We make compact site machines and sell them through dealers and hire yards to landscapers, nurseries and parks departments. They want an autonomous tracked mini dumper that shuttles soil and gravel where a loader can't go, with or without a driver walking behind.

1. Carries 1,000 kg, and holds at least 250 litres of loose soil.
2. Loads itself from a heap, up to 110 kg at a time.
3. Travels at 4 km/h. Fully loaded, it climbs a 20 degree ramp, holds there with the power off, and turns on the spot on concrete.
4. Full, it presses on lawns with no more than 70 kPa on average. At least 150 mm clear under the belly.
5. Drives through a gate 1.0 m wide and a door 2.0 m high. At most 2.9 m long when loading, and 1.0 t empty, for plant trailers.
6. Tips to at least 60 degrees, and is up and down again within 20 seconds.
7. Battery powered: eight hours of mixed work, then a recharge within 10 hours from a 230 V, 16 A socket.
8. Driven by hand, by radio, along satellite waypoints, or following a person. It must sense obstacles all round.
9. Emergency stops at the driver's place, at the rear and on the radio. They must work without software.
10. The navigation electronics come off as one unit, without tools, to be serviced indoors.
11. Works in rain and mud, from -10 to 45 °C.
12. A hire yard can tension the tracks and work safely under the raised, empty body with hand tools.
13. We plan 150 a year. Parts and labour should stay under €25,000 each.

We have our own machining, fabrication, painting and assembly. Outside, we use foundries, forges, plastics and rubber moulders, spring makers, electronics assemblers, and hydraulics and drive suppliers.

## Design

**What two tonnes asks for**

I allow 900 kg for the machine. With 1,000 kg in the skip and 110 kg in the shovel it weighs 2,010 kg, or 19.7 kN. Two tracks 180 mm wide with 875 mm on the ground give 19.7 kN / 0.315 m² = 63 kPa.

On a 20 degree ramp the slope pulls with 6.7 kN. At the sprocket's 137.5 mm pitch radius that is 464 N m a side, and rolling resistance of 5% adds about 64. A spot turn on concrete is harder. At a friction of 0.75, 19.7 kN × 0.75 × 0.875 m / 4 / 0.61 m gives 5.3 kN a track, or 729 N m, and rolling adds 68. This case sizes the drives.

**Electric tracks, hydraulic skip**

Hydraulic track motors are the obvious alternative. At 180 bar, 829 N m takes 290 cm³ a turn, and 77 rpm on two tracks then takes 45 l/min. That is nine times what the skip and shovel need, with pumping losses all day. I use an electric motor on each track, and a small pump that runs only while the skip or shovel moves.

Each 2 kW motor gives 10.6 N m at 1,800 rpm. Through a 33:1 hub reducer at 93% that is 325 N m continuous, and 829 N m at the motor's 27 N m peak. A peak of 25.3 N m would give 775, 3% short of the spot turn. At 2,540 rpm the machine does 4 km/h. The 20 N m spring brake holds 660 N m at the sprocket, 1.4 times the ramp's pull. The reducer's own taper rollers carry the sprocket.

**Where the batteries go**

Two 60 kg packs give 11.4 kWh. Both under the rear hood would lengthen the machine by another 180 mm and hang more weight behind the rear rollers. One pack therefore lies in the frame between the tracks, and only the other stands under the hood. The frame is 390 mm wide inside for a 370 mm pack. A steel cover keeps stones off it, about 18 mm below the tipping cylinder.

**Keeping the tracks loaded and tight**

Each track runs on two fixed end rollers and two on a rocker, which swings 5 degrees each way over bumps. Rollers and idlers turn on sealed 6305 bearings behind double-lip seals, which run on stainless collars.

In reverse the drive's peak pulls 6.0 kN through the track, and the two runs press the idler back along its slide with about 9.7 kN. The recoil spring is caged at 10.2 kN, so the idler stays put under drive; 9.5 kN would let it give way at full torque. That 5% margin is within a coil spring's usual tolerance, so the order must ask for at least 9.7 kN at the caged length of 200 mm. A jammed stone can still push it back 16 mm, at 15.3 kN. Two nuts move fork and caged spring together, so tensioning doesn't change the preload.

**Carrying the track beams**

Two 40 x 80 x 5 mm box sections in S355 run through the frame from track beam to track beam. With the whole machine balanced on one front roller, the nearer end carries 19.7 kN × 588 / 470 = 24.6 kN. That acts 100 mm outside the frame, and on 19,500 mm³ it gives 126 MPa. A 10 mm web at each end carries the load on to the track beam's outer wall.

**Tipping over the front**

The load's centre lies 0.52 m behind the hinge: 9.81 kN × 0.52 m = 5.1 kN m. Skip, arms and full shovel add about 1.3 kN m. One 60 mm cylinder at 160 bar pushes 45 kN on a 0.20 m lever, which is 9.0 kN m with the skip down; at full tip the lever is 0.18 m, which still gives about 8. Two 40 mm cylinders would also lift it, but they add a second load-holding valve and more hoses. The cost target decides for one, in the middle of the frame.

At 5 l/min it extends in 9 s and returns in 6 s. Its 180 bar relief limits the push to 51 kN, or 25 kN on each 30 mm hinge pin.

**A shovel that stays out of the skip's way**

Arms pivoted on the frame would leave the raised shovel inside the arc of the tipping skip, and a lowered shovel would block the heap. So the arms pivot on the skip and tip with it. The controller allows tipping only with the shovel raised.

Two 40 mm cylinders at 120 bar push 30 kN on a lever of at least 0.049 m, or 1.49 kN m, against 1.22 for a full shovel at the ground. Driving into a heap is worse: 11.3 kN at the edge, 0.59 m below the pivot, would put 32 kN on each 105 mm crank. The crank pins therefore land on stops in the skip's side brackets before the cylinders are home, and gussets lead the thrust into the skip's sides.

**Plate work, and two formed skins**

At 150 a year, dedicated casting or pressing tools have few parts to pay for them. Frame, skip, shovel and rear box are laser-cut plate, folded and welded, with sawn box sections for beams and rims. Folds replace welded corners where they can. The frame is S235, with S355 at the hinges, arms and track mounts. Sprockets and cutting edge are 450 HB wear steel. Rollers, adjuster nuts and most axles are turned from C45, and the headed pins of hinge and cylinders from 42CrMo4.

The hood needs large curves. An injection mould that size doesn't pay at this volume, so it is vacuum formed in 4 mm ASA and routed. The console's cover is made the same way. Draft and a cut-out side vent, with no sunk rim, let it leave the tool.

**Stopping without software**

A two-channel loop runs from a safety relay through the console button, the rear button and the radio stop. Two heartbeat relays in the same loop open it if the navigation computer or its interface board dies. The relay drops both contactors before the inverters, the inverters' torque and the 24 V supply to brakes and valves. Brakes then close and valves centre.

**Bought units, cables and hoses**

Motors, reducers, cylinders, pump, valve, packs, inverters, charger, computer and sensors are bought. A stereo camera looks forward, and eight ultrasonic heads look round the machine. Motor cables run inside the frame. Hoses to the shovel's cylinders are clamped on both sides of the skip's hinge, with a loop between, and the sensor lead follows the same loop.

**Building and servicing**

Frame, skip and shovel are welded and painted apart. Running gear, drives and tracks go on first, then the packs and hydraulics, the skip with its arms, the shovel, the console and hood, and last the rear box.

A window in each track beam gives access to the adjuster nuts, which are round and turned by an 8 mm bar in their radial holes. A captive prop is meant to hold the skip at 64 degrees. The rear box comes off after two plugs and two latches. It weighs about 30 kg, so it is a lift for two.

**Check against the brief**

1. Payload: designed for 1,000 kg, to be tested. Volume: met, about 310 litres. Ordinary soil fills the skip well before it weighs a tonne.
2. Self-loading, 110 kg: met on cylinder force, 1.49 kN m against 1.22. Whether the shovel holds that much soil isn't shown; its heaped volume is to be worked out.
3. Speed: met, 4 km/h. Ramp: within peak torque only, 528 N m of 829, and slower; continuous torque is enough for about 11 degrees. How long the motors stand 1.6 times their rated torque must be settled with their supplier. Holding: met, 1.4 times. Spot turn: not shown. The peak of 829 N m is only 4% above the 797 N m that a guessed friction of 0.75 asks for, so the turn is to be tested on dry concrete; if it fails, the motors need more peak torque.
4. Ground pressure: met, 63 kPa. Clearance: met, 178 mm under the bolt heads.
5. Width: met, 892 mm over the arm pivots' grease nipples, which stand 31 mm a side outside the shovel. Height: met, 1,731 mm with the shovel raised. Length: met, 2,620 mm with the shovel level at the ground, and 2,731 mm as it swings up. Mass: met at the 900 kg design figure, to be weighed.
6. Tipping: met, 70 degrees, and about 15 s up and down.
7. Eight hours: to be tested; it allows a mean of 1.4 kW. Recharge: 7.6 h at 1.5 kW before the final taper, or 8.4 h from -10 °C, to be tested.
8. Hand control: levers fitted, but 0.70 m ahead of the rear box's back; where the driver walks and how he reaches them must be worked out. Radio control, waypoints, following and obstacle sensing: to be tested.
9. Stops: met for both buttons, in a loop without software. The radio stop opens the same loop, but its bought receiver has firmware of its own, so there the target is missed. It needs a radio stop with no processor in transmitter or receiver, which also stops the machine when its own transmitter's signal is lost, even with another machine's close by. The usual ones have processors, so whether a supplier can build it to the grade an emergency stop needs is still to be checked.
10. Removable electronics: met for the computer, satellite receiver and interface board; the antenna, camera and most sensors stay on the machine. With the box off, the stop loop is open and the machine can't drive.
11. Weather and temperature: to be tested. LiFePO4 cells mustn't be charged below 0 °C, whether from the socket or by braking downhill. Charging from the socket in frost: each pack has a 300 W heater, and its management lets no charge in until the cells are at 5 °C. From -10 °C the two packs take 120 kg × about 1 kJ/kg K × 15 K = 1.8 MJ, or 50 minutes at 600 W from the charger. With the 7.6 h of charging that makes 8.4 h before the final taper, to be tested. Driving in frost: missed. The machine mustn't drive until the cells are warm. How each pack tells the controller so, and how the heaters run away from the socket, are still to be worked out; that heating takes about 0.5 kWh from the eight hours' work, and is to be tested too.
12. Prop: strength not shown. Lowering the skip on to it, the cylinder can pull with 34 kN at 180 bar, which puts about 30 kN on the prop and its single M12 bolt. Both, the bearer they hold and the pack's cover under the prop's heel must be calculated before release. Track tension: open, as the swing is narrow. The window is only about 60 mm high at the nuts. For hexagon nuts that is too low for the head of a common 46 mm spanner, and a slim one would have at most 7 mm a side for its jaws. The nuts are therefore round, with twelve radial holes each, 30 degrees apart. With the front nut's axis 5 mm under the window's top edge and 51 mm above its lower one, 72 mm in, an 8 mm bar swings about 33 degrees, just enough to reach the next hole; that swing is to be tested. If the bar's play and the welded beam's tolerance use up the spare 3 degrees, the window must reach lower.
13. Cost: not costed; quotes and labour hours are still needed. Plate work without dedicated tools, the formed hood and the single tipping cylinder serve it.

The model below still has the usual radio stop, no signal line from the packs to the controller, and no way to run the packs' heaters away from the socket. All three must be changed before release.

design.py (build123d, millimetres) builds the pieces and their assembly, and ends with product, the parts list, where each made piece names the folder of its shop programs. Its other words: bodies: what moves as one, the first standing still; joins: how the copies of a body hold; joints: a tree, each at 0 in the pose drawn; stops: copies that meet at the end of a range; loops: pins that close a linkage; couples: gears, screws, belts and cables; rolls: how it runs on the floor; springs: their two ends; cables: drawn only; order: each copy with the way it comes from, and how far; show: about six seconds of the product at work; along: threaded on before the wire is fixed; digs: goes into the ground; carries: the load of its use; yearly: how many are made in a year; spec: the ratings, loads, sizes and flows of such a product; drives: what moves each axis; tools: tool points with their payload; tolerances: datums, sizes and fits that matter, by piece. Part 1 of 4:

FILE: design.py
"""Battery track dumper with front-tipping skip, self-loading shovel and an autonomy kit.
x runs rearward from the middle of the ground contact, z up; the left side is -y (side = -1)."""
import functools
import math

from build123d import *


LEFT, RIGHT = SIDES = (-1, 1)
X, Y, Z = Vector(1, 0, 0), Vector(0, 1, 0), Vector(0, 0, 1)
CLEAR = {3: 3.4, 5: 5.5, 6: 6.6, 8: 9, 10: 11, 12: 13.5, 16: 17.5}  # clearance holes
PITCH = {5: 0.8, 6: 1, 8: 1.25, 10: 1.5, 12: 1.75, 16: 2, 20: 1.5, 30: 2}
STANDING = (Align.CENTER, Align.CENTER, Align.MIN)


# ---------------------------------------------------------------- drawing aids
def heading(angle):
    return Vector(math.cos(math.radians(angle)), math.sin(math.radians(angle)))


def toward(point, angle, length):
    return (point[0] + length * heading(angle).X, point[1] + length * heading(angle).Y)


def shifted(line, by):
    """A line is (point, angle); this one lies to its left."""
    return toward(line[0], line[1] + 90, by), line[1]


def meet(a, b):
    gap = Vector(b[0]) - Vector(a[0])
    return toward(a[0], a[1], gap.cross(heading(b[1])).Z / heading(a[1]).cross(heading(b[1])).Z)


def at_z(line, z):
    return meet(line, ((0, z), 0))


def at_x(line, x):
    return meet(line, ((x, 0), 90))


def elevation(y):
    """Sketch plane for side views: (x, z)."""
    return Plane((0, y, 0), X, -Y)


def level(z):
    return Plane.XY.offset(z)


def facing(point, angle):
    """Sketch plane through (x, z) that faces that way; its first axis runs across the machine."""
    return Plane((point[0], 0, point[1]), Y, (heading(angle).X, 0, heading(angle).Y))


def seat(x, y, z, way):
    return Plane((x, y, z), Z if abs(way.Y) > 0.9 else Y, way).location


def seats(plane, points, lift=0, flip=False):
    return [plane.location * Pos(u, v, lift) * Rot(180 * flip, 0, 0) for u, v in points]


def grid(length, width, u=0, v=0):
    return [(u + i * length / 2, v + j * width / 2) for i in SIDES for j in SIDES]


def on(plane, *corners):
    """Corners (u, v) or (u, v, radius) of a sketch plane, in space."""
    return [(plane.from_local_coords(c[:2]), c[2] if len(c) > 2 else 0) for c in corners]


def across(a, b, half_a, half_b=None):
    """A facet between two points of the side view, symmetric about the middle."""
    half_b = half_b or half_a
    return [(Vector(p[0], y, p[1]), 0) for p, y in ((a, -half_a), (a, half_a), (b, half_b), (b, -half_b))]


def spatial(*points):
    return [(Vector(*p[:3]), p[3] if len(p) > 3 else 0) for p in points]


def face_of(corners):
    """A flat face through the corners, each rounded by its radius."""
    runs, edges = [], []
    for k, (p, radius) in enumerate(corners):
        back, ahead = (corners[k - 1][0] - p).normalized(), (corners[(k + 1) % len(corners)][0] - p).normalized()
        half = math.radians(back.get_angle(ahead)) / 2
        cut = radius / math.tan(half) if radius else 0
        runs.append((p + back * cut, radius and p + (back + ahead).normalized() * (radius / math.sin(half) - radius), p + ahead * cut))
    for k, (start, middle, end) in enumerate(runs):
        if (start - runs[k - 1][2]).length > 1e-4:
            edges.append(Edge.make_line(runs[k - 1][2], start))
        if corners[k][1]:
            edges.append(Edge.make_three_point_arc(start, middle, end))
    return Face(Wire(edges))


def outline(plane, *corners):
    return face_of(on(plane, *corners))


def window(plane, u, v, length, width, radius=0):
    return outline(plane, *[(u + i * length / 2, v + j * width / 2, radius) for i, j in ((-1, -1), (1, -1), (1, 1), (-1, 1))])


def holes(plane, diameter, points, depth=None):
    with Locations(*seats(plane, points)):
        Hole(diameter / 2, depth)


def spun(*corners):
    """Revolves a half section (radius, z) about Z."""
    revolve(outline(Plane.XZ, *corners), Axis.Z)


def drum(diameter, start, end, mode=Mode.ADD):
    with Locations((0, 0, start)):
        Cylinder(diameter / 2, end - start, align=STANDING, mode=mode)


def tapped(plane, size, depth):
    """A blind thread and its drill hole, into the face that the plane lies on."""
    core = (size - PITCH[size]) / 2
    section = Plane(plane.origin, plane.x_dir, -plane.y_dir)
    revolve(outline(section, (0, 0), (size / 2, 0), (size / 2, -depth), (core, -depth), (core, -depth - 6), (0, -depth - 6 - 0.6 * core)),
            Axis(plane.origin, plane.z_dir), mode=Mode.SUBTRACT)


def folded(t, way, *facets, radius=None):
    """Sheet metal: the first facet is the base flange, with the metal on its side `way`;
    each further facet is a flange on an edge that it shares with an earlier one."""
    radius = radius or (t if t < 6 else math.ceil(1.25 * t))
    points = [[p for p, _ in f] for f in facets]
    winding = [sum((p.cross(q) for p, q in zip(f, f[1:] + f[:1])), Vector()).normalized() for f in points]
    ends = lambda i, k: (points[i][k], points[i][(k + 1) % len(points[i])])
    along = lambda i, k: (ends(i, k)[1] - ends(i, k)[0]).normalized()
    normals, bends = [winding[0] * math.copysign(1, winding[0].dot(way))], []
    for child in range(1, len(facets)):
        parent, k, m = next((i, k, m) for i in range(child) for k in range(len(points[i])) for m in range(len(points[child]))
                            if all((p - points[i][k]).cross(along(i, k)).length < 1e-3 for p in ends(child, m)))
        out, inward = along(parent, k).cross(winding[parent]), winding[child].cross(along(child, m))
        angle, axis = out.get_angle(inward), out.cross(inward).normalized()
        normals.append(normals[parent].rotate(Axis((0, 0, 0), axis), angle))
        bends.append((parent, k, child, m, angle, axis, axis.cross(out), radius + t * (inward.dot(normals[parent]) > 0)))
    for parent, k, child, m, angle, axis, _, reach in bends:
        for i, e in ((parent, k), (child, m)):
            inward, count = winding[i].cross(along(i, e)), len(points[i])
            for corner, slide in ((e, along(i, (e - 1) % count)), ((e + 1) % count, along(i, (e + 1) % count))):
                points[i][corner] += slide * (reach * math.tan(math.radians(angle / 2)) / slide.dot(inward))
    solids = [Solid.extrude(face_of([(p, c[1]) for p, c in zip(f, corners)]), n * t) for f, corners, n in zip(points, facets, normals)]
    for parent, k, child, m, angle, axis, centre, reach in bends:
        root = points[parent][k]
        spans = [sorted((p - root).dot(axis) for p in ends(*edge)) for edge in ((parent, k), (child, m))]
        a, b, up = root + axis * max(s[0] for s in spans), root + axis * min(s[1] for s in spans), normals[parent] * t
        solids.append(Solid.revolve(Face(Wire.make_polygon([a, b, b + up, a + up])), angle, Axis(root + centre * reach, axis)))
    return solids[0].fuse(*solids[1:], tol=1e-4).clean()


def handed(side):
    """Handed pieces are drawn for the right side."""
    if side == LEFT:
        mirror(about=Plane.XZ, mode=Mode.REPLACE)


# ---------------------------------------------------------------- running gear
TRACK_Y, TRACK_WIDTH, LINKS, BAND, TREAD = 305, 180, 37, 24, 22
HORN_GAP, HORN_WIDTH, HORN_HEIGHT = 28, 16, 22  # guide horns of the steel cores
ROLLER_X, ROLLER_D, ROLLER_WIDTH, ROLLER_WAIST, WAIST_D = 437.5, 132, 104, 64, 76
ROLLER_Z = TREAD + BAND + ROLLER_D / 2
ROCKER, ROCKER_SPAN, ROCKER_T, ROCKER_SWING = (-36, 160), 135, 6, 5
SPROCKET, SPROCKET_ROOT, SPROCKET_TIP, SPROCKET_T, TEETH = (305, 262), 123.5, 141, 20, 12
CORD = 14  # depth of the track's steel cord: the pitch line
IDLER, IDLER_D, IDLER_RIM, IDLER_HUB = (-546, 229.5), 144, 24, 65  # here the pitch line is as long as the track, 37 x 72
BEAM_T, BEAM_HALF, BEAM_SLOPE, BEAM_FRONT, BEAM_REAR = 8, 72, 5, -358, 170
BEAM_INSIDE = BEAM_HALF - BEAM_T
FIT_ROOM = 0.5  # a side, for what goes between two welded walls: its bolts draw them in
AXLE_D, BEARING_D, BEARING_B, AXLE_THREAD = 25, 62, 17, 25  # bearing 6305-2RS C3, greased for life
COLLAR_D, COLLAR_L, SEAL_B = 35, 25, 7  # shaft seal DIN 3760 AS 35 x 62 x 7, which runs on the collar
SPIGOT_D, SPIGOT_L = 20, 5.5  # the axles' ends, which bear in the side plates
ROLLER_HALF, IDLER_HALF = BEAM_INSIDE - FIT_ROOM, 49  # over the collars
FORK_HALF, FORK_T, FORK_BACK, FORK_HEIGHT = IDLER_HALF + FIT_ROOM, 8, 88, 58
GUIDE, GUIDE_WALL, SLIDER, SLIDER_L, RECOIL, TAKE_UP = 60, 4, 50, 205, 16, 27
# The tie rod cages the spring between slider and adjuster; the nuts on the adjuster move fork and caged spring as one, by up to 43 mm of track.
# 318 N/mm: 10.2 kN set, against 9.7 kN from the drive's peak in reverse, and 15.3 kN (610 MPa) at full recoil
SPRING_D, SPRING_WIRE, SPRING_COILS, SPRING_L, SPRING_FREE, SPRING_DROP = 80, 16, 8, 200, 232, 13
SPRING_SEAT_T, SPRING_PILOT, ADJUSTER_D, ADJUSTER_L, THIN_NUT, ABUTMENT_T, ROD_L, ROD_THREAD = 10, 6, 30, 110, 15, 15, 420, 40
ADJUSTER_NUT_D, NUT_HOLES, NUT_HOLE = 60, 12, (8.5, 10)  # radial holes for an 8 mm bar: bore, depth
SLIDER_START = FORK_BACK + FORK_T
SLIDER_END = SLIDER_START + SLIDER_L
GUIDE_START, GUIDE_END = SLIDER_START + RECOIL, SLIDER_END - TAKE_UP
SPRING_START = SLIDER_END + SPRING_SEAT_T
ADJUSTER_START = SPRING_START + SPRING_L + SPRING_SEAT_T
ADJUSTER_END, ADJUSTER_THREAD = ADJUSTER_START + ADJUSTER_L, ADJUSTER_L - RECOIL
ABUTMENT = ADJUSTER_END - TAKE_UP - THIN_NUT - ABUTMENT_T  # its nuts are reached through the beam's window
SLIDE = Pos(IDLER[0], 0, IDLER[1]) * Rot(0, -BEAM_SLOPE, 0)  # the tensioner's own frame
BEAM_TOP = shifted((IDLER, BEAM_SLOPE), GUIDE / 2 + BEAM_T)
CROSS_BEAMS, CROSS_BEAM, CROSS_BEAM_WALL = [(-320, 232), (150, 232)], (40, 80), 5  # through the frame, from track beam to track beam
WEBS, WEB_T, WEB_DEPTH = (215, 676), 10, 125  # along the slide, on each cross beam's end, the rear one in line with its front wall: they carry the beam's outer wall
HANGER_Y, HANGER_T, ROCKER_BOSS, ROCKER_BUSH = 48, 8, (50, 2 * ROLLER_HALF - 1), (30, 36, 25)  # a boss: outside, length; a bush: bore, outside, length
ROCKER_GREASE = Plane((*toward((0, 0), 45, ROCKER_BOSS[0] / 2), 0), Z, heading(45))  # faces the window in the beam
TOP_GUIDE, TOP_GUIDE_D, TOP_GUIDE_L = (-27, 335), 36, 36
PLAY, RUNNING = 0.8, 0.1  # end play, and a pin's clearance, of which pressing its bush takes up to half
PRESS, SEAT = 0.06, 0.02  # interference of a bush, and of a bearing's outer ring (N7)

# ---------------------------------------------------------------- track drive: z runs outward from the frame
DRIVE_FLANGE, DRIVE_FLAT, DRIVE_SPIGOT, DRIVE_CIRCLE, SPINDLE_FLANGE = 196, 69, 110, 170, 16
DRIVE_WAYS, DRIVE_WAY_D = [toward((0, 0), 45 * k + 22.5, DRIVE_CIRCLE / 2) for k in range(8)], 18  # the drive screws go in through sprocket and hub
DRIVE_BOLTS = [(up, v) for up, v in DRIVE_WAYS if up > -DRIVE_FLAT]
HUB_D, HUB_CIRCLE, HUB_FLANGE, RATIO = 132, 160, 16, 33
HUB_BOLTS = [toward((0, 0), 45 * k, HUB_CIRCLE / 2) for k in range(8)]
MOTOR_D, MOTOR_L, MOTOR_FLANGE, BRAKE_L, ENCODER_L = 136, 128, 16, 34, 16

# ---------------------------------------------------------------- frame and pedestal
FRAME_Y, FRAME_T, FRAME_TOP, FRAME_FRONT, CLEARANCE, FLOOR_T, FLANGE_Y = 205, 10, 475, -600, 184, 8, 288
FRAME_INSIDE = FRAME_Y - FRAME_T
FRAME_CHIN = [(FRAME_FRONT, 330), (-440, CLEARANCE)]
CROSS_TUBE, CROSS_SIZE = (-557, 400), 70
KNEE, LEAN, RAKE = (416, 545), 13.5, 32
UPPER, LOWER = (KNEE, 90 - LEAN), (KNEE, RAKE - 90)  # the bulkhead's front faces
BULKHEAD_T, BODY_Y, UPRIGHT_T, DECK_Z, DECK_REAR = 6, 366, 6, 1100, 733
TRAY_T, TRAY_TOP, TRAY_SLOPE, TAIL, TAIL_Z, TRAY_CORNER = 6, 278, 885, 982, 232, 70
TRAY_RAMP = ((TRAY_SLOPE, CLEARANCE), math.degrees(math.atan2(TAIL_Z - CLEARANCE, TAIL - TRAY_SLOPE)))
tray_rise = lambda x: at_x(TRAY_RAMP, x)[1]
PEDESTAL_Y, PEDESTAL_T, PEDESTAL_FOOT = 283, 3, 830
PEDESTAL_BACK = shifted(UPPER, -145)
RAIL_D, RAIL_WALL, RAIL_BEND, RAIL_FOOT, RAIL_TOP = 22, 2, 55, 1075, 1232
RAIL_LINE, RAIL_Y = shifted(UPPER, 15), BODY_Y + UPRIGHT_T / 2
GRIP_Y, GRIP_REACH, GRIP_DROP = 180, 165, 16
WAYS = [(-125, 0), (0, 0), (125, 0)]  # cable ways in the bulkhead's lower face
LOWER_FACE = facing(at_z(LOWER, 420), 180 + RAKE)
UPPER_FACE = facing(at_z(UPPER, 930), 180 - LEAN)
PEDESTAL_FACE = facing(at_z(PEDESTAL_BACK, 960), -LEAN)
MOTOR_COVER_SCREWS = grid(120, 500, 335)

# ---------------------------------------------------------------- skip
HINGE, HINGE_D, TIP_ANGLE = (-608, 600), 30, 70
TOWER_Y, TOWER_T, TOWER_BOSS, HINGE_BUSH = 261, 12, (60, 41), (HINGE_D, 36, 41)
FOOT_T, FOOT_BOLTS = 8, [(-310, 250), (-370, 250), (-430, 250), (-555, 238)]
SKIP_FLOOR, SKIP_T, SIDE_T, SKIP_LOW_Y, SKIP_HIGH_Y, RIM_W, RIM_H = 525, 5, 4, 340, 362, 30, 25
RIM_Y = SKIP_HIGH_Y + RIM_W
FLOOR_LINE, CHUTE, BACK = ((0, SKIP_FLOOR), 0), ((-420, SKIP_FLOOR), 145), ((272, SKIP_FLOOR), 74)
RIM, NOSE = ((-716, 948), 10.5), ((-716, 948), 54.5)
CREASES = shifted(RIM, -212), shifted(RIM, -252)
RIB_T, RIB_OFFSET = 8, 25
BEARERS, BEARER_SIZE, BEARER_L = (-395, 125), (40, 30), 2 * (SKIP_LOW_Y - SIDE_T - 1)
RAM_BASE, RAM_EYE, RAM_LUG_Y, RAM_LUG_T, PIN_D = (-470, 415), (60, 478), 43, 10, 25
PEG_D, PEG_L, PEG_OUT, PEG_AT = 5, 12, 4, -3.2  # a spring pin under each pin's head lies in a notch of the lug
GUARD_T, GUARD_TOP, GUARD_FLANGE, GUARD_FRONT = 2.5, 1365, 32, 45
GUARD_EDGE = (at_x(RIM, 466), 81)
GUARD_BOLTS, GUARD_FEET = [at_z(shifted(GUARD_EDGE, 13), z) for z in (1200, 1320)], [at_x(RIM, x) for x in (140, 385)]
GUARD_FOOT_Y, RIM_BOSS = SKIP_HIGH_Y + 17, 16
PADS = [(BEARERS[1], s * 255) for s in SIDES]
HOSE_CLAMP, HOSE_PITCH, CLAMP_BASE_T, CLAMP_Y = (53, 30, 27), 29, 15, 122  # twin clamps at both ends of the hoses' loop
CLAMP_FEET = (CROSS_TUBE[0] + 12, CROSS_TUBE[1] + CROSS_SIZE / 2), (BEARERS[0], SKIP_FLOOR - BEARER_SIZE[1])

# ---------------------------------------------------------------- shovel, drawn with its floor level
PIVOT, PIVOT_D, STUB_D, RAISED, DIP = (-190, 544), 35, 45, 114, 5
ARM_Y, ARM_T, CRANK, CRANK_ANGLE = RIM_Y + 8, 15, 105, -33
ARM_HUB, ARM_BUSH, PIVOT_PAD_T = (55, 50), (PIVOT_D, 40, 16), 12  # the hub reaches inward to the cylinder's line
ARM_OUT = ARM_Y + ARM_T
STUB_THREAD, STUB_NIPPLE, PIVOT_WASHER, CRANK_COLLAR, ARM_STOP_T = 30, 10, (58, 4, 30.5), 36, 8  # a washer: outside, thickness, bore
BRACKET_T, BRACKET_TOP, LIFT_BASE, LIFT_Y, LIFT_LUG_T = 6, 609, (229, 495), 361.5, 8
CRANK_PIN, CRANK_RAISED = toward(PIVOT, CRANK_ANGLE, CRANK), toward(PIVOT, CRANK_ANGLE - RAISED, CRANK)
THRUST = (toward(PIVOT, CRANK_ANGLE + DIP, CRANK), CRANK_ANGLE + DIP + 90)  # the line along which the crank pin presses on its stop
GUSSET_START, GUSSET_L, GUSSET_W, GUSSET_T = 33, 85, RIM_Y - BRACKET_T - ARM_STOP_T - SKIP_LOW_Y, 10  # along that line, clear of the rod's eye
HEEL, SHOVEL_BACK, SHOVEL_T, SHOVEL_Y, SHOVEL_NECK, SHOVEL_FRONT, EDGE_X, EDGE_T = (-952, 50), 71, 5, 415, 298, -1243, -1266, 8
SHOVEL_KNEE, SHOVEL_TOP, BEVEL, EDGE_WIDTH, EDGE_LAND = HEEL[1] + 135, HEEL[1] + 285, 30, 80, 2
behind = lambda up, back: toward(toward(HEEL, SHOVEL_BACK, up), SHOVEL_BACK - 90, back)
SHOVEL_BOLTS, SPARE_HOLES = [behind(s, 32) for s in (70, 220)], [behind(s, 32) for s in (25, 175)]
LIFTED = Pos(PIVOT[0], 0, PIVOT[1]) * Rot(0, RAISED, 0) * Pos(-PIVOT[0], 0, -PIVOT[1])
# cylinders: bore, outside, rod, stroke, closed length, base eye width, rod eye width
TIP_RAM, LIFT_RAM = (60, 72, 35, 270, 532, 75, 75), (40, 50, 25, 186, 324, 48, 30)

# ---------------------------------------------------------------- hood and console
HOOD_T, HOOD_Y, HOOD_TOP, HOOD_FOOT, HOOD_EDGE, HOOD_DRAFT, HOOD_PULL = 4, 374, 862, 282, 70, 0.02, 40
HOOD_FRONT = shifted(LOWER, 29), shifted(UPPER, -29)
VENT = [(833, 691, 30), (602, 692, 30), (572, 583, 40), (678, 404, 30), (825, 406, 30)]  # a sunk rim would lock on the tool
HOOD_SIDE = Plane((612, HOOD_Y, HOOD_FOOT), (1, -HOOD_DRAFT, 0), (HOOD_DRAFT, 1, HOOD_DRAFT))
TAIL_FACE = facing((TAIL, 0), 0)
HOOD_HINGES, HINGE_PITCH, HOOD_LATCH = [(s * 150, TRAY_TOP + 2) for s in SIDES], 40, [(705, s * 13) for s in SIDES]
LATCH_AT, LATCH_LIFT, LATCH_BAR = -87, 30, 26  # on the pedestal's face
COVER_T, COVER_Y, COVER_FRONT, COVER_REAR, COVER_FOOT, COVER_SEAT, EAR_REAR = 3, 376, 590, 757, 1045, 0.5, 650
COVER_SCREWS = [(606, s * 322) for s in SIDES] + [(728, s * 135) for s in SIDES]
COVER_DRAFT, COVER_TAB_T, SKIRT_SCREW = 3.5, 4, (708, 1060)
SKIRT_WALL, SKIRT_SWELL = COVER_T * (heading(COVER_DRAFT).X + heading(COVER_DRAFT).Y), 0.08  # the sheet forms a little thicker there
skirt = lambda side: Plane((0, side * (COVER_Y - 5), DECK_Z + COVER_T), X, (0, side * heading(COVER_DRAFT).X, heading(COVER_DRAFT).Y))
skirt_seats = lambda lift=0: [seats(skirt(s), [(SKIRT_SCREW[0], s * (DECK_Z + COVER_T - SKIRT_SCREW[1]))], lift)[0] for s in SIDES]
PLATE_T, PLATE_Y, PLATE_X, PLINTH_T = 3, 292, (590, 718), 8
PLATE_SCREWS = [(600, y) for y in (-270, -135, 0, 135, 270)] + [(708, y) for y in (-135, 0, 135)] + [(672, s * 271) for s in SIDES]
LEVER_X, LEVER_STEP, LEVER_PITCH, LEVER_SWING = 654, 68, 48, 15
LEVERS, BLANK = [(LEVER_X, k * LEVER_STEP) for k in (-1, 0, 1, 2)], (LEVER_X, -2 * LEVER_STEP)
LEVER_Z = DECK_Z + PLATE_T + PLINTH_T
DISPLAY, STOP, KEY, KEY_PITCH, KEY_BARREL = (645, -228), (655, 228), (603, 995), 52, 39
FUSE_COVER, SHELF_SCREWS = (-185, 0), [(160, -48), (240, -48)]
FUSE_SCREWS = grid(100, 90, *FUSE_COVER)

# ---------------------------------------------------------------- under the hood
PACK, PACK_SCREWS, PACK_PLUG, PACK_PLUG_AT = (410, 370, 180), grid(330, 270), (8, 110, 50), (-70, 135)
FRAME_PACK_X, PACK_COVER_T, PACK_COVER_TOP = (CROSS_BEAMS[0][0] + CROSS_BEAMS[1][0]) / 2, 3, 380
PACK_COVER_FOOT, PACK_COVER_Y = CROSS_BEAMS[0][1] + CROSS_BEAM[1] / 2, 160
PACK_COVER_SCREWS = [(x, s * PACK_COVER_Y) for x, _ in CROSS_BEAMS for s in SIDES]
# the prop is swung up under the tipped skip, which is then let down into its notch
PROP_HALF, PROP_T, PROP_NOTCH, PROP_SLEEVE, PROP_BORE, PROPPED = 30, 12, 19, (24, 13), 12.5, 64
PROP = (-260, PACK_COVER_TOP + PROP_HALF)
STAND_X, STAND_T, STAND_Y, SHELF_Z, TRAY_Z = 841, 6, 270, 570, CLEARANCE + TRAY_T
STAND_FACE = facing((STAND_X + STAND_T, TRAY_Z + PACK[1] / 2), 0)
STAND_FEET, STAND_LIP = [(868, s * 245) for s in SIDES], [(s * 252, 0) for s in SIDES]
LIP_FACE = facing(at_z(shifted(UPPER, -BULKHEAD_T - STAND_T), SHELF_Z + 28), -LEAN)
TANK, TANK_T, TANK_FLOOR, TANK_AT, TANK_BOSS = (240, 200, 180), 3, 8, (690, -135), (32, 16)
TANK_SCREWS = grid(80, TANK[1] + 36)
TANK_PORTS = {"filter": (50, 20), "breather": (-60, -30), "suction": (-70, 40), "drain": (0, 26)}
TANK_RIM_T, GASKET_T, TANK_TOP, TANK_MOUTH = 6, 2, (TANK[0] + 10, TANK[1] + 6), (TANK[0] - 46, TANK[1] - 46)
LID_Z = TANK[2] + TANK_RIM_T + GASKET_T
ring_of = lambda length, width, u=0, v=0: [(u + i * length / 2, v + j * width / 2) for i in (-1, 0, 1) for j in (-1, 0, 1) if i or j]
LID_SCREWS = ring_of(TANK[0] - 26, TANK[1] - 26)
PUMP_AT, PUMP_HEIGHT, PUMP_FEET, VALVE_AT = (730, 165), 80, grid(100, 156), (505, 195)
VALVE, VALVE_ADAPTOR, SOLENOID_L = (64, 88, 110), 14, 50
VALVE_PORTS = [(s * 16, 18 + 26 * row) for row in range(4) for s in SIDES][:7]  # in pairs from below: skip, left and right shovel cylinder; then the return
VALVE_INLET = (0, 75)
UNIT_FLANGE = 4
# bought units: length, width, height
INVERTER, CHARGER, POWER_BOX, CONVERTER = (140, 200, 70), (210, 76, 280), (210, 76, 150), (70, 130, 40)
CONTROLLER, COMPUTER, RECEIVER, RELAY, ATTITUDE = (240, 130, 48), (260, 170, 80), (120, 100, 40), (100, 110, 90), (70, 40, 18)
FUSE_BLOCK = (74, 54, 50)
BULKHEAD_BACK = Plane(UPPER_FACE.offset(-BULKHEAD_T).origin, Y, -UPPER_FACE.z_dir)
EARTH, RELAY_AT, ISOLATOR, ISOLATOR_D, ISOLATOR_L = (-255, -125), (30, -154), (310, 200), 54, 55
unit_holes = lambda size: grid(size[0] - 16, size[1] - 16)

# ---------------------------------------------------------------- autonomy kit
BOARD_Z, BOARD_T, BOARD_Y, BOARD_BOLTS, BOARD_LUG_T = 245, 4, 256, [(1015, 222), (1065, 222)], 8
BOARD_LUG_Y = BOARD_Y + FIT_ROOM
BOX_T, BOX_Y, BOX_FRONT, BOX_REAR, BOX_TOP, BOX_SLOPE, BOX_ROUND = 2, 246, 996, 1352, 772, 12, 45
BOX_ROOF = ((BOX_FRONT, BOX_TOP), -BOX_SLOPE)
DOME_FACE = facing(at_x(BOX_ROOF, 1145), 90 - BOX_SLOPE)
HANDLE, HANDLE_PITCH, BOX_LATCH, BOX_SONAR = (1168, 530), 170, (1195, 285), (1290, 452)
LATCH_SCREWS, LATCH_SLOT = [(0, s * 15) for s in SIDES], 222
CLINCH_HOLE = 8.7
BOX_FLOOR_T, RACK_X, RACK_T, RACK_TOP = 3, 1320, 4, 670
RACK_FACE = Plane((RACK_X, 0, 0), -Y, -X)
DOOR_FACE, DOOR_WAY, DOOR = facing((BOX_FRONT, 540), 180), (390, 370), (456, 436)  # in the wall toward the hood
DOOR_SCREWS = ring_of(DOOR_WAY[0] + 40, DOOR_WAY[1] + 40)
VENT_FACE, VENT_Y, BOX_GLAND = facing(at_x(BOX_ROOF, 1275), 90 - BOX_SLOPE), 90, (1298, 272)
PCB, PCB_AT, PCB_HOLES, STANDOFF = (120, 80, 1.6), (60, 405), grid(110, 70), 14
SONAR_D, SONAR_HOLE, SONAR_T = 40, 18.5, 4
HOOD_SONARS, FRONT_SONAR, SIDE_SONAR = [(s * 274, 712) for s in SIDES], (345, 520), (388, 465)
FRONT_SONAR_X, FRONT_SONAR_SCREWS, SIDE_SONAR_SCREWS = -645, [(-622, 508), (-602, 520)], [(408, 520), (415, 542)]
CAMERA_FACE, CAMERA_SCREWS = facing((FRAME_FRONT, 395), 180), [(s * 60, 0) for s in SIDES]
RADIO, RADIO_AT, RADIO_Z = (70, 220, 185), (797, 200), 885
RADIO_SCREWS = [(RADIO_AT[0], RADIO_AT[1] + s * 40) for s in SIDES]
UNITS = {  # where each screwed-on unit sits
    "Inverter": (INVERTER, seats(STAND_FACE, [(y, 0) for y in (-150, 0, 150)])),
    "Charger": (CHARGER, seats(level(TRAY_Z), [(765, -312)])),
    "Power box": (POWER_BOX, seats(level(TRAY_Z), [(765, 312)])),
    "Converter": (CONVERTER, seats(level(SHELF_Z), [(490, -170)])),
    "Controller": (CONTROLLER, seats(UPPER_FACE, [(0, 0)])),
    "Computer": (COMPUTER, seats(RACK_FACE, [(62, 575)])),
    "Satellite receiver": (RECEIVER, seats(RACK_FACE, [(-133, 575)])),
    "Safety relay": (RELAY, seats(BULKHEAD_BACK, [RELAY_AT])),
    "Fuse block": (FUSE_BLOCK, [Plane(BULKHEAD_BACK.from_local_coords((FUSE_COVER[0], 66)), Y, BULKHEAD_BACK.z_dir).location]),
}
unit_seats = lambda name, lift=0: [p * Pos(u, v, lift) for p in UNITS[name][1] for u, v in unit_holes(UNITS[name][0])]
ATTITUDE_SCREWS, SENSOR_PAD_T = [(s * 27, 0) for s in SIDES], 8
ATTITUDE_SEATS = [Pos(490, -50, SHELF_Z), seat(-65, -SKIP_LOW_Y - SENSOR_PAD_T, 655, -Y), Pos(-470, -ARM_OUT, 492) * Rot(0, -13, 0) * Rot(90, 0, 0)]
attitude_seats = lambda k, lift=0: [ATTITUDE_SEATS[k] * Pos(u, v, lift) for u, v in ATTITUDE_SCREWS]
GROMMETS = {  # hole, groove, places
    "Hose grommet": (80, BULKHEAD_T, seats(LOWER_FACE, WAYS)),
    "Sensor grommet": (22, BULKHEAD_T, seats(LOWER_FACE, [(s * 330, 60) for s in SIDES])),
    "Plug grommet": (50, BULKHEAD_T, seats(UPPER_FACE, [(s * 170, 0) for s in SIDES])),
    "Camera grommet": (16, FLOOR_T, seats(CAMERA_FACE, [(0, 40)])),
    "Pedestal grommet": (22, PEDESTAL_T, seats(PEDESTAL_FACE, [(-100, 55), (200, 20)])),
}
SOCKET_FACE = facing(at_x(BOX_ROOF, BOX_FRONT + 60), 90 - BOX_SLOPE)
SOCKETS = {"Harness": (25, 32, -200), "Antenna": (12, 17, -160)}  # thread, across flats, place


def drill(places, diameter, depth=10):
    with Locations(*places):
        Hole(diameter / 2, depth)


def cable_ways(*kinds):
    for diameter, _, places in map(GROMMETS.get, kinds):
        drill(places, diameter)


# ================================================================ running gear
def track_line(out):
    """The track's inner face, moved outward, from where it runs onto the sprocket."""
    wheels = [(SPROCKET, SPROCKET_ROOT), (IDLER, IDLER_D / 2), *[((s * ROLLER_X, ROLLER_Z), ROLLER_D / 2) for s in SIDES]]
    leave, edges = [], []
    for (a, ra), (b, rb) in zip(wheels, wheels[1:] + wheels[:1]):
        leave.append(math.degrees(math.atan2(b[1] - a[1], b[0] - a[0]) + math.asin((ra - rb) / math.dist(a, b))) - 90)
    for k, (centre, radius) in enumerate(wheels):
        wrap, (ahead, reach) = (leave[k] - leave[k - 1]) % 360, wheels[(k + 1) % 4]
        arc = [toward(centre, leave[k - 1] + wrap * f, radius + out) for f in (0, 0.5, 1)]
        edges += [Edge.make_three_point_arc(*arc), Edge.make_line(arc[2], toward(ahead, leave[k], reach + out))]
    return edges, leave[-1] % 360


def make_track():
    edges, start = track_line(CORD)
    step, run, stations = sum(e.length for e in edges) / LINKS / 2, math.radians(360 / TEETH - start) * (SPROCKET_ROOT + CORD), []
    for edge in edges:  # half pitches: a sprocket pocket, then a steel core
        while run < edge.length:
            stations.append(Plane(edge @ (run / edge.length), -(edge % (run / edge.length)), Z).location)
            run += step
        run -= edge.length
    root, crown, horn = BAND - CORD - 4, BAND - CORD + TREAD, -CORD - HORN_HEIGHT
    tread = outline(Plane.XY, (-22, root), (22, root), (11, crown), (-11, crown))
    guide = outline(Plane.XY, (-15, 3 - CORD), (-7, horn), (7, horn), (15, 3 - CORD))
    pocket = window(Plane.XY.offset(-12), 0, -CORD - 1, 42, 42)
    with BuildPart() as p:
        extrude(Face(Wire(track_line(BAND)[0]), [Wire(track_line(0)[0])]), TRACK_WIDTH / 2, both=True)
        add([at * Solid.extrude(Pos(0, 0, SIDES[k % 2] * 6) * tread, Z * SIDES[k % 2] * (TRACK_WIDTH / 2 - 7)) for k, at in enumerate(stations)])
        add([at * Solid.extrude(Pos(0, 0, s * HORN_GAP / 2) * guide, Z * s * HORN_WIDTH) for at in stations[1::2] for s in SIDES])
        add([at * Solid.extrude(pocket, Z * 24) for at in stations[::2]], mode=Mode.SUBTRACT)
        split(bisect_by=Plane.XZ, keep=Keep.BOTTOM)  # the treads lie flat on the ground
    return p.part


def beam_outline(top):
    arch = [(ROCKER[0] - 175, ROCKER[1] + 5), (ROCKER[0], ROCKER[1] + 38), (ROCKER[0] + 175, ROCKER[1] + 5)]  # stops the rocker
    return [at_x(top, BEAM_REAR), at_x(top, BEAM_FRONT), (BEAM_FRONT - 2, 232, 12), (-470, 170, 28), (-470, 82, 28), (-360, 82, 15), (-232, 162, 20), *arch,
            (163, 98, 12), (229, 97), (238, 80), (462, 80, 25), (483, 131, 12), (446, 205), (215, 135, 100)]


def axle_slot(y, centre, way, reach):  # open, so that the wheel goes in complete
    """The seat of an axle's end, with a flared mouth."""
    r = SPIGOT_D / 2 + 0.15
    half = [(-r, r, r), (reach - 6, r, 0), (reach + 10, r + 9, 0)]
    corners = [(*toward(toward(centre, way, u), way + 90, k * v), radius) for k in SIDES for u, v, radius in half[::k]]
    extrude(outline(elevation(y), *corners), 20, both=True, mode=Mode.SUBTRACT)


def beam_slots(y):
    for s in SIDES:
        axle_slot(y, (s * ROLLER_X, ROLLER_Z), -90, 30)


def make_track_beam(side):
    rear, front = at_x(BEAM_TOP, BEAM_REAR), at_x(BEAM_TOP, BEAM_FRONT)
    with BuildPart() as p:
        add(folded(BEAM_T, -Y, on(elevation(BEAM_HALF), *beam_outline(BEAM_TOP)), across(rear, front, BEAM_HALF)))
        beam_slots(BEAM_HALF)
        extrude(outline(elevation(BEAM_HALF), (115, 280, 10), (-16, 268, 10), (-16, 222, 10), (115, 196, 10)), BEAM_T, dir=-Y, mode=Mode.SUBTRACT)
        handed(side)
    return p.part


def cross_beam_windows(y):
    for x, z in CROSS_BEAMS:
        extrude(window(elevation(y), x, z, CROSS_BEAM[0] + 0.4, CROSS_BEAM[1] + 0.4, 8), 10, both=True, mode=Mode.SUBTRACT)


def make_beam_cheek():
    with BuildPart() as p:
        extrude(outline(elevation(0), *beam_outline(shifted(BEAM_TOP, -BEAM_T))), BEAM_T / 2, both=True)
        beam_slots(0)
        cross_beam_windows(0)
    return p.part


def tube(width, height, wall, length, radius):
    """Box section along Z, about the origin."""
    outer, inner = (window(Plane.XY, 0, 0, width - 2 * w, height - 2 * w, radius - w).outer_wire() for w in (0, wall))
    extrude(Face(outer, [inner]), length / 2, both=True)


CROSS_BEAM_L = 2 * (TRACK_Y - BEAM_INSIDE)


def make_cross_beam():
    with BuildPart() as p:
        tube(*CROSS_BEAM, CROSS_BEAM_WALL, CROSS_BEAM_L, 8)
        holes(elevation(CROSS_BEAM[1] / 2), 6, [(0, s * PACK_COVER_Y) for s in SIDES], CROSS_BEAM_WALL + 1)
    return p.part


def make_beam_web():
    top, notch = GUIDE / 2, GUIDE / 2 + 0.7
    half = [(notch, -top), (notch, top), (BEAM_INSIDE - 12, top), (BEAM_INSIDE, top - 12), (BEAM_INSIDE, top - WEB_DEPTH)]
    with BuildPart() as p:
        extrude(outline(Plane.XY, *half, *[(-u, v) for u, v in half[::-1]]), WEB_T / 2, both=True)
    return p.part


def make_beam_lip():
    with BuildPart() as p:
        add(folded(5, -Z, across((444, 204), (288, 157), 8.5), across((288, 157), (246, 170), 8.5), radius=45))
    return p.part


def make_guide_lug():
    x, z = TOP_GUIDE
    with BuildPart() as p:
        extrude(outline(elevation(0), (x - 24, z - 55, 4), (x + 24, z - 55, 4), (x + 15, z + 15, 12), (x - 15, z + 15, 12)), BEAM_T / 2, both=True)
        holes(elevation(0), CLEAR[10], [TOP_GUIDE])
    return p.part


def make_track_guide():
    with BuildPart() as p:
        drum(TOP_GUIDE_D, 0, TOP_GUIDE_L)
        chamfer(p.edges().filter_by(GeomType.CIRCLE), 1)
        drum(CLEAR[10], 0, TOP_GUIDE_L, Mode.SUBTRACT)
        drum(18, TOP_GUIDE_L - 11, TOP_GUIDE_L, Mode.SUBTRACT)
    return p.part


def make_rocker_hanger():
    x, z = ROCKER
    under = shifted(BEAM_TOP, -BEAM_T)
    with BuildPart() as p:
        extrude(outline(elevation(0), at_x(under, x - 50), (x - 36, z - 36, 32), (x + 36, z - 36, 32), (x + 36, z + 30, 20), (x + 18, z + 60, 20),
                        at_x(under, x + 18)), HANGER_T / 2, both=True)
        holes(elevation(0), ROCKER_BOSS[0] + 0.3, [ROCKER])
    return p.part


def sleeve(outside, bore, length, edge=0.5):
    r, b, h = outside / 2, bore / 2, length / 2
    spun((b + edge, -h), (r - edge, -h), (r, edge - h), (r, h - edge), (r - edge, h), (b + edge, h), (b, h - edge), (b, edge - h))


def make_boss(size, bush, grease=None):
    """A tube for bushes, reamed through after welding."""
    with BuildPart() as p:
        sleeve(size[0], bush[1], size[1])
        if grease:
            holes(grease, 6, [(0, 0)], size[0] / 2)
    return p.part


def make_bush(size):
    bore, outside, length = size
    with BuildPart() as p:
        sleeve(outside + PRESS, bore, length)
    return p.part


ROCKER_AXLES = [(ROCKER[0] + s * ROCKER_SPAN, ROLLER_Z) for s in SIDES]


def make_rocker_cheek():
    low, skirt = -76, 22
    with BuildPart() as p:
        add(folded(ROCKER_T, Y, on(elevation(0), (0, 32, 40), (-168, -8, 25), (-168, low, 25), (168, low, 25), (168, -8, 25)),
                   spatial((-125, 0, low), (125, 0, low), (115, skirt, low - skirt, 4), (-115, skirt, low - skirt, 4))))
        holes(elevation(0), SPIGOT_D + 0.2, [(0, 0), *[(x - ROCKER[0], z - ROCKER[1]) for x, z in ROCKER_AXLES]])
    return p.part


ROLLER_SEAT = ROLLER_HALF - COLLAR_L - BEARING_B
IDLER_SEAT = IDLER_HALF - COLLAR_L - BEARING_B
WHEEL_BORE, AXLE_SHOULDER = 50, 32


def bearing_seats(inner, mouth):
    """Two seats for a 6305 and its seal, with a shoulder behind each outer ring."""
    r, floor = (BEARING_D - SEAT) / 2, inner - 0.2
    half = [(WHEEL_BORE / 2, floor), (r, floor), (r, mouth - 1), (r + 1, mouth), (0, mouth)]
    revolve(outline(Plane.XZ, *half, *[(u, -v) for u, v in half[::-1]]), Axis.Z, mode=Mode.SUBTRACT)


def make_roller():
    r, h, dish = ROLLER_D / 2, ROLLER_WIDTH / 2, 5
    half = [(WAIST_D / 2, ROLLER_WAIST / 2), (r, ROLLER_WAIST / 2), (r, h - 2), (r - 2, h), (r - 10, h), (r - 10 - dish, h - dish), (0, h - dish)]
    with BuildPart() as p:
        spun(*half, *[(u, -v) for u, v in half[::-1]])
        bearing_seats(ROLLER_SEAT, h - dish)
    return p.part


def make_idler():
    r, rim, hub = IDLER_D / 2, IDLER_RIM / 2, IDLER_HUB / 2
    half = [(r, rim - 3), (r - 3, rim), (45, rim), (40, rim + 5), (40, hub - 1), (39, hub), (0, hub)]
    with BuildPart() as p:
        spun(*half, *[(u, -v) for u, v in half[::-1]])
        bearing_seats(IDLER_SEAT, hub)
    return p.part


def axle(*steps):
    """From the middle outward: steps (radius, z), then a spigot at each end, tapped for its bolt."""
    r, end = SPIGOT_D / 2, steps[-1][1]
    half = [*steps, (r - 0.8, end + 0.8), (0, end + 0.8)]
    spun(*half, *[(u, -v) for u, v in half[::-1]])
    for s in SIDES:
        tapped(Plane((0, 0, s * (end + 0.8)), X, Z * s), 12, AXLE_THREAD)


def make_axle(half, shoulder):
    r, step = AXLE_D / 2, half - 1  # short of the collar's end, so that the bolt clamps the inner ring
    with BuildPart() as p:
        axle((AXLE_SHOULDER / 2, shoulder), (r, shoulder), (r, step - 0.8), (r - 0.8, step), (SPIGOT_D / 2, step), (SPIGOT_D / 2, half + SPIGOT_L - 0.8))
    return p.part


def make_rocker_axle():
    r = (ROCKER_BUSH[0] - RUNNING) / 2
    with BuildPart() as p:
        axle((r, ROLLER_HALF - 0.5), (r - 0.5, ROLLER_HALF), (SPIGOT_D / 2, ROLLER_HALF), (SPIGOT_D / 2, ROLLER_HALF + SPIGOT_L - 0.8))
    return p.part


def make_axle_collar():
    with BuildPart() as p:
        sleeve(COLLAR_D, AXLE_D + RUNNING, COLLAR_L, 1)
    return p.part


def make_wheel_seal():
    r, lip = BEARING_D / 2, COLLAR_D / 2
    with BuildPart() as p:
        spun((r, 0), (r, SEAL_B), (lip, SEAL_B), (lip + 1.5, SEAL_B - 2.5), (lip, 1.5), (lip + 2, 0), (lip + 4, 0), (lip + 4, SEAL_B - 2), (r - 2, SEAL_B - 2), (r - 2, 0))
    return p.part


WASHER_T = 5


def make_washer(diameter, thickness=WASHER_T, bore=CLEAR[12]):
    with BuildPart() as p:
        Cylinder(diameter / 2, thickness, align=STANDING)
        Hole(bore / 2)
    return p.part


def make_fork_cheek():
    h = FORK_HEIGHT / 2
    with BuildPart() as p:
        extrude(outline(elevation(0), (FORK_BACK, -h), (FORK_BACK, h), (-h, h, 24), (-h, -h, 24)), FORK_T / 2, both=True)
        axle_slot(0, (0, 0), 180, h)
    return p.part


def make_fork_back():
    with BuildPart() as p:
        extrude(window(Plane.XY, 0, 0, 2 * (FORK_HALF + FORK_T), FORK_HEIGHT, 2), FORK_T, dir=Z)
    return p.part


def make_slider():
    with BuildPart() as p:
        extrude(window(Plane.XY, 0, 0, SLIDER, SLIDER, 4), SLIDER_L, dir=Z)
        tapped(Plane((0, -SPRING_DROP, SLIDER_L)), 16, ROD_THREAD + 5)
    return p.part


def make_guide_tube():
    with BuildPart() as p:
        tube(GUIDE, GUIDE, GUIDE_WALL, GUIDE_END - GUIDE_START, 6)
    return p.part


def make_abutment():
    top, low = GUIDE / 2, -SPRING_DROP - 30
    half = [(BEAM_INSIDE - 12, top), (BEAM_INSIDE, top - 12), (BEAM_INSIDE, top - 40), (26, low, 10)]
    with BuildPart() as p:
        extrude(outline(Plane.XY, *half, *[(-u, *rest) for u, *rest in half[::-1]]), ABUTMENT_T, dir=Z)
        holes(Plane.XY, ADJUSTER_D + 1, [(0, -SPRING_DROP)])
    return p.part


def make_spring_seat():
    r, pilot, bore, top = SPRING_D / 2 - 1, SPRING_D / 2 - SPRING_WIRE - 1, CLEAR[16] / 2, SPRING_SEAT_T + SPRING_PILOT
    with BuildPart() as p:
        spun((bore, 0), (r - 1, 0), (r, 1), (r, SPRING_SEAT_T), (pilot, SPRING_SEAT_T), (pilot, top - 1), (pilot - 1, top), (bore, top))
    return p.part


def make_track_adjuster():  # M30 x 2 outside
    r, bore = ADJUSTER_D / 2, CLEAR[16] / 2
    with BuildPart() as p:
        spun((bore, 0), (r - 0.5, 0), (r, 0.5), (r, ADJUSTER_L - 1.5), (r - 1.5, ADJUSTER_L), (bore, ADJUSTER_L))
    return p.part


def make_adjuster_nut():
    """Round, as the beam's window has no room for a spanner: a bar turns it by its radial holes."""
    bore, depth = NUT_HOLE
    with BuildPart() as p:
        drum(ADJUSTER_NUT_D, 0, THIN_NUT)
        Hole(ADJUSTER_D / 2)
        for k in range(NUT_HOLES):
            way = heading(360 * k / NUT_HOLES)
            holes(Plane(way * (ADJUSTER_NUT_D / 2 + 1) + Z * (THIN_NUT / 2), Z, way), bore, [(0, 0)], depth + 1)
    return p.part


def make_recoil_spring():
    with BuildPart() as p:
        drum(SPRING_D, 0, SPRING_L)
        Hole(SPRING_D / 2 - SPRING_WIRE)
    return p.part


def make_sprocket():
    with BuildPart() as p:
        Cylinder(SPROCKET_ROOT, SPROCKET_T, align=STANDING)
        tooth = outline(Plane.XY, (SPROCKET_ROOT - 5, -19), (SPROCKET_TIP, -7, 5), (SPROCKET_TIP, 7, 5), (SPROCKET_ROOT - 5, 19))
        extrude([Rot(0, 0, k * 360 / TEETH) * tooth for k in range(TEETH)], SPROCKET_T, dir=Z)
        Hole((HUB_D + RUNNING) / 2)
        holes(Plane.XY, CLEAR[10], HUB_BOLTS)
        holes(Plane.XY, DRIVE_WAY_D, DRIVE_WAYS)
    return p.part


# ---------------------------------------------------------------- track drive, bought: x is up
HUB_FACE = TRACK_Y - FRAME_Y - SPROCKET_T / 2


def drive_flange(start, end, bolt):
    drum(DRIVE_FLANGE, start, end)
    split(bisect_by=Plane.YZ.offset(-DRIVE_FLAT))
    holes(level(start), bolt, DRIVE_BOLTS, 30)


def make_reducer_spindle():
    with BuildPart() as p:
        drive_flange(0, SPINDLE_FLANGE, CLEAR[10])
        spun((30, -FRAME_T), (DRIVE_SPIGOT / 2 - 1, -FRAME_T), (DRIVE_SPIGOT / 2, 1 - FRAME_T), (DRIVE_SPIGOT / 2, 0), (70, 0), (70, 45),
             (45, 45), (45, 121), (30, 121))
        drum(90, 100, 121)
        with Locations((0, 0, 121)), PolarLocations(35.5, 3):
            Cylinder(19.5, 28, align=STANDING)  # planets
        drum(60, -FRAME_T, 100, Mode.SUBTRACT)
        drum(30.1, 100, 121, Mode.SUBTRACT)
    return p.part


def make_reducer_hub():
    back = HUB_FACE - HUB_FLANGE
    with BuildPart() as p:
        spun((45.05, 45.5), (75, 45.5), (75, back), (DRIVE_FLANGE / 2, back), (DRIVE_FLANGE / 2, HUB_FACE), (HUB_D / 2, HUB_FACE),
             (HUB_D / 2, 155), (HUB_D / 2 - 3, 158),
             (54, 158), (54, 164), (51, 167), (0, 167), (0, 152), (56, 152), (56, 120.5), (45.05, 120.5))
        holes(level(HUB_FACE), 10, HUB_BOLTS, HUB_FLANGE + 1)
        holes(level(HUB_FACE), DRIVE_WAY_D, DRIVE_WAYS, HUB_FLANGE + 1)
        with Locations(Pos(44, 0, 164)):
            Cylinder(9, 4, align=STANDING, mode=Mode.SUBTRACT)  # oil plug
    return p.part


def make_reducer_sun():
    with BuildPart() as p:
        drum(30, 0, 151.7)
        extrude(outline(level(0), (-7, -7), (7, -7), (7, 7), (-7, 7)), 20, dir=Z, mode=Mode.SUBTRACT)  # drive socket
    return p.part


def make_motor_stator():
    with BuildPart() as p:
        drive_flange(-MOTOR_FLANGE, 0, 10)
        drum(MOTOR_D - 14, -MOTOR_L, -MOTOR_FLANGE)
        for k in range(8):
            drum(MOTOR_D, -MOTOR_L + 12 * k, -MOTOR_L + 12 * k + 5)  # fins
        drum(59.9, 0, 5)
        with Locations((72, 0, -70)):
            Box(36, 64, 70)  # terminal box
        drum(85, 14 - MOTOR_L, -14, Mode.SUBTRACT)
        Hole(10.05)
    return p.part


def make_motor_rotor():
    with BuildPart() as p:
        drum(20, -MOTOR_L - BRAKE_L - 10, FRAME_T)
        drum(84, 14.3 - MOTOR_L, -14.3)
        extrude(window(level(FRAME_T), 0, 0, 13.8, 13.8), 18, dir=Z)
    return p.part


def make_motor_brake():
    with BuildPart() as p:
        drum(112, -MOTOR_L - BRAKE_L, -MOTOR_L)
        chamfer(p.edges().filter_by(GeomType.CIRCLE).sort_by(Axis.Z)[0], 3)
        Hole(10.5)
    return p.part


def make_motor_encoder():
    with BuildPart() as p:
        drum(58, -MOTOR_L - BRAKE_L - ENCODER_L, -MOTOR_L - BRAKE_L)
        drum(21, -MOTOR_L - BRAKE_L - 11, -MOTOR_L - BRAKE_L, Mode.SUBTRACT)
    return p.part


# ================================================================ frame
FRAME_REAR = at_z(LOWER, FRAME_TOP), at_z(LOWER, CLEARANCE)


def make_frame_side(side):
    with BuildPart() as p:
        add(folded(FRAME_T, -Y, on(elevation(FRAME_Y), (FRAME_FRONT, FRAME_TOP - FRAME_T), *FRAME_CHIN, FRAME_REAR[1], at_z(LOWER, FRAME_TOP - FRAME_T)),
                   on(level(FRAME_TOP - FRAME_T), (FRAME_FRONT, FRAME_Y), (430, FRAME_Y), (430, FLANGE_Y, 15), (FRAME_FRONT, FLANGE_Y, 15))))
        cross_beam_windows(FRAME_Y)
        holes(elevation(FRAME_Y), DRIVE_SPIGOT + 0.3, [SPROCKET])
        holes(elevation(FRAME_Y), CLEAR[10], [(SPROCKET[0] + v, SPROCKET[1] + u) for u, v in DRIVE_BOLTS])
        holes(elevation(FRAME_Y), PIN_D + 15, [RAM_BASE])  # the way in for the cylinder's pin and its keeper
        if side == RIGHT:
            holes(elevation(FRAME_Y), CLEAR[12], [PROP])
        holes(level(FRAME_TOP), CLEAR[12], FOOT_BOLTS, 10)
        holes(level(FRAME_TOP), 8, PADS[1:], 10)
        holes(level(FRAME_TOP), 6, MOTOR_COVER_SCREWS[1::2], 10)
        handed(side)
    return p.part


def make_frame_floor():
    path = [(FRAME_FRONT, FRAME_TOP - 15), *FRAME_CHIN, (FRAME_REAR[1][0] - FLOOR_T, CLEARANCE)]
    with BuildPart() as p:
        add(folded(FLOOR_T, X, *[across(a, b, FRAME_INSIDE) for a, b in zip(path, path[1:])]))
        holes(level(CLEARANCE), CLEAR[10], [(FRAME_PACK_X + u, v) for u, v in PACK_SCREWS], 10)
        holes(level(CLEARANCE), 22, [(-390, 0), (FRAME_PACK_X, 0), (480, 0)], 10)  # drains
        holes(CAMERA_FACE, 6, CAMERA_SCREWS, 10)
        cable_ways("Camera grommet")
    return p.part


def make_cross_tube():
    with BuildPart() as p:
        tube(CROSS_SIZE, CROSS_SIZE, 5, 2 * FRAME_INSIDE, 8)
    return p.part

def pin_hole(y, diameter, centre):
    """A lug's hole, notched at the top for the pin's peg."""
    (x, z), r = centre, diameter / 2
    holes(elevation(y), diameter + 0.2, [centre])
    extrude(window(elevation(y), x, z + r, PEG_D + 0.4, 2 * PEG_OUT + 0.8, 0.5), 12, both=True, mode=Mode.SUBTRACT)


def make_ram_lug():
    x, root, (eye_x, z) = CROSS_TUBE[0] + CROSS_SIZE / 2, CROSS_TUBE[1], RAM_BASE
    with BuildPart() as p:
        extrude(outline(elevation(0), (x, root - 27), (eye_x + 32, z - 34, 30), (eye_x + 32, z + 44, 30), (x, root + 27)), RAM_LUG_T / 2, both=True)
        pin_hole(0, PIN_D, RAM_BASE)
    return p.part


def make_pack_cover():
    half, top, foot = PACK[0] / 2 + PACK_PLUG[0] + 2 + PACK_COVER_T, PACK_COVER_TOP, PACK_COVER_FOOT + PACK_COVER_T
    facet = lambda a, b: across((FRAME_PACK_X + a[0], a[1]), (FRAME_PACK_X + b[0], b[1]), FRAME_INSIDE - 3)
    with BuildPart() as p:
        add(folded(PACK_COVER_T, -Z, facet((-half, top), (half, top)), *[facet((s * half, top), (s * half, foot)) for s in SIDES],
                   *[facet((s * half, foot), (s * (half + 34), foot)) for s in SIDES]))
        holes(level(foot), CLEAR[6], PACK_COVER_SCREWS, 5)
        plug = window(facing((FRAME_PACK_X + half, CLEARANCE + FLOOR_T + PACK_PLUG_AT[1]), 0), PACK_PLUG_AT[0], 0, PACK_PLUG[1] + 16, PACK_PLUG[2] + 12, 6)
        extrude(plug, 5, both=True, mode=Mode.SUBTRACT)
    return p.part


PROP_REACH = (Vector(BEARERS[0] - BEARER_SIZE[0] / 2, SKIP_FLOOR - BEARER_SIZE[1]) - Vector(HINGE)).rotate(Axis.Z, PROPPED) + Vector(HINGE) - Vector(PROP)
PROP_SWING = PROP_REACH.get_angle(X)


def make_skip_prop():
    """It lies on the pack's cover; swung up, its heel stands on that cover, and its notch faces the corner of the skip's front bearer."""
    root, end = PROP_REACH.length, PROP_REACH.length + PROP_NOTCH
    low, high = (at_x(((root, 0), PROPPED - PROP_SWING + a), end) for a in (0, 90))
    heel = toward((0, 0), 270 - PROP_SWING, PROP_HALF)
    with BuildPart() as p:
        extrude(outline(elevation(0), (-25, -25, 22), (root - 50, -20, 20), (root - 25, -PROP_HALF, 10), (end, -PROP_HALF, 3), low, (root, 0, 2), high, (end, 25, 3),
                        (20, 22, 15), (*toward(heel, 180 - PROP_SWING, 25), 3), heel), PROP_T / 2, both=True)
        holes(elevation(0), PROP_SLEEVE[0] + 0.4, [(0, 0)])
    return p.part


def make_prop_sleeve():
    with BuildPart() as p:
        sleeve(PROP_SLEEVE[0], PROP_BORE, PROP_SLEEVE[1])
    return p.part


def make_clamp_base():
    with BuildPart() as p:
        extrude(window(Plane.XY, 0, 0, *HOSE_CLAMP[:2], 3), CLAMP_BASE_T, dir=Z)
        Hole(4)
    return p.part


def make_hose_clamp():
    with BuildPart() as p:
        Box(*HOSE_CLAMP, align=STANDING)
        holes(elevation(0), 12.7, [(s * HOSE_PITCH / 2, HOSE_CLAMP[2] / 2) for s in SIDES])
        Hole(CLEAR[8] / 2)
    return p.part


def make_motor_cover():
    with BuildPart() as p:
        extrude(window(level(FRAME_TOP), MOTOR_COVER_SCREWS[0][0] + 60, 0, 160, 540, 12), 2, dir=Z)
        holes(level(FRAME_TOP), CLEAR[6], MOTOR_COVER_SCREWS)
    return p.part


def make_tower_foot(side):
    top, front, rear, out = FRAME_TOP + FOOT_T, -640, -285, FLANGE_Y + 20
    with BuildPart() as p:
        add(folded(FOOT_T, -Z, on(level(top), (front, 212, 8), (rear, 212, 8), (rear, out), (front, out)),
                   on(elevation(out), (front, top), (rear, top), (rear, top - 48, 10), (front, top - 48, 10))))
        holes(level(top), CLEAR[12], FOOT_BOLTS)
        handed(side)
    return p.part


def make_tower():
    (x, z), foot = HINGE, FRAME_TOP + FOOT_T
    with BuildPart() as p:
        extrude(outline(elevation(0), (-638, foot), (-470, foot), (-470, foot + 8), (x + 20, z + 41, 41), (x - 41, z + 41, 40), (x - 41, 571), (-688, 571, 22),
                        (-688, 525, 22), (-638, 525, 6)), TOWER_T / 2, both=True)
        holes(elevation(0), TOWER_BOSS[0] + 0.3, [HINGE])
        holes(elevation(0), 24, [(-665, 548)])  # lashing eye
        holes(elevation(0), 6, FRONT_SONAR_SCREWS)
    return p.part


def make_skip_pad():
    with BuildPart() as p:
        drum(50, 0, SKIP_FLOOR - BEARER_SIZE[1] - FRAME_TOP)
        drum(8, -10, 0)
    return p.part


# ---------------------------------------------------------------- bulkhead, tray and pedestal
GUARD_BOX = (620, 210, 62)
GUARD_BOX_SCREWS = grid(GUARD_BOX[0] + 28, 150)
LEVER_WELL = ((610, 696), 262)
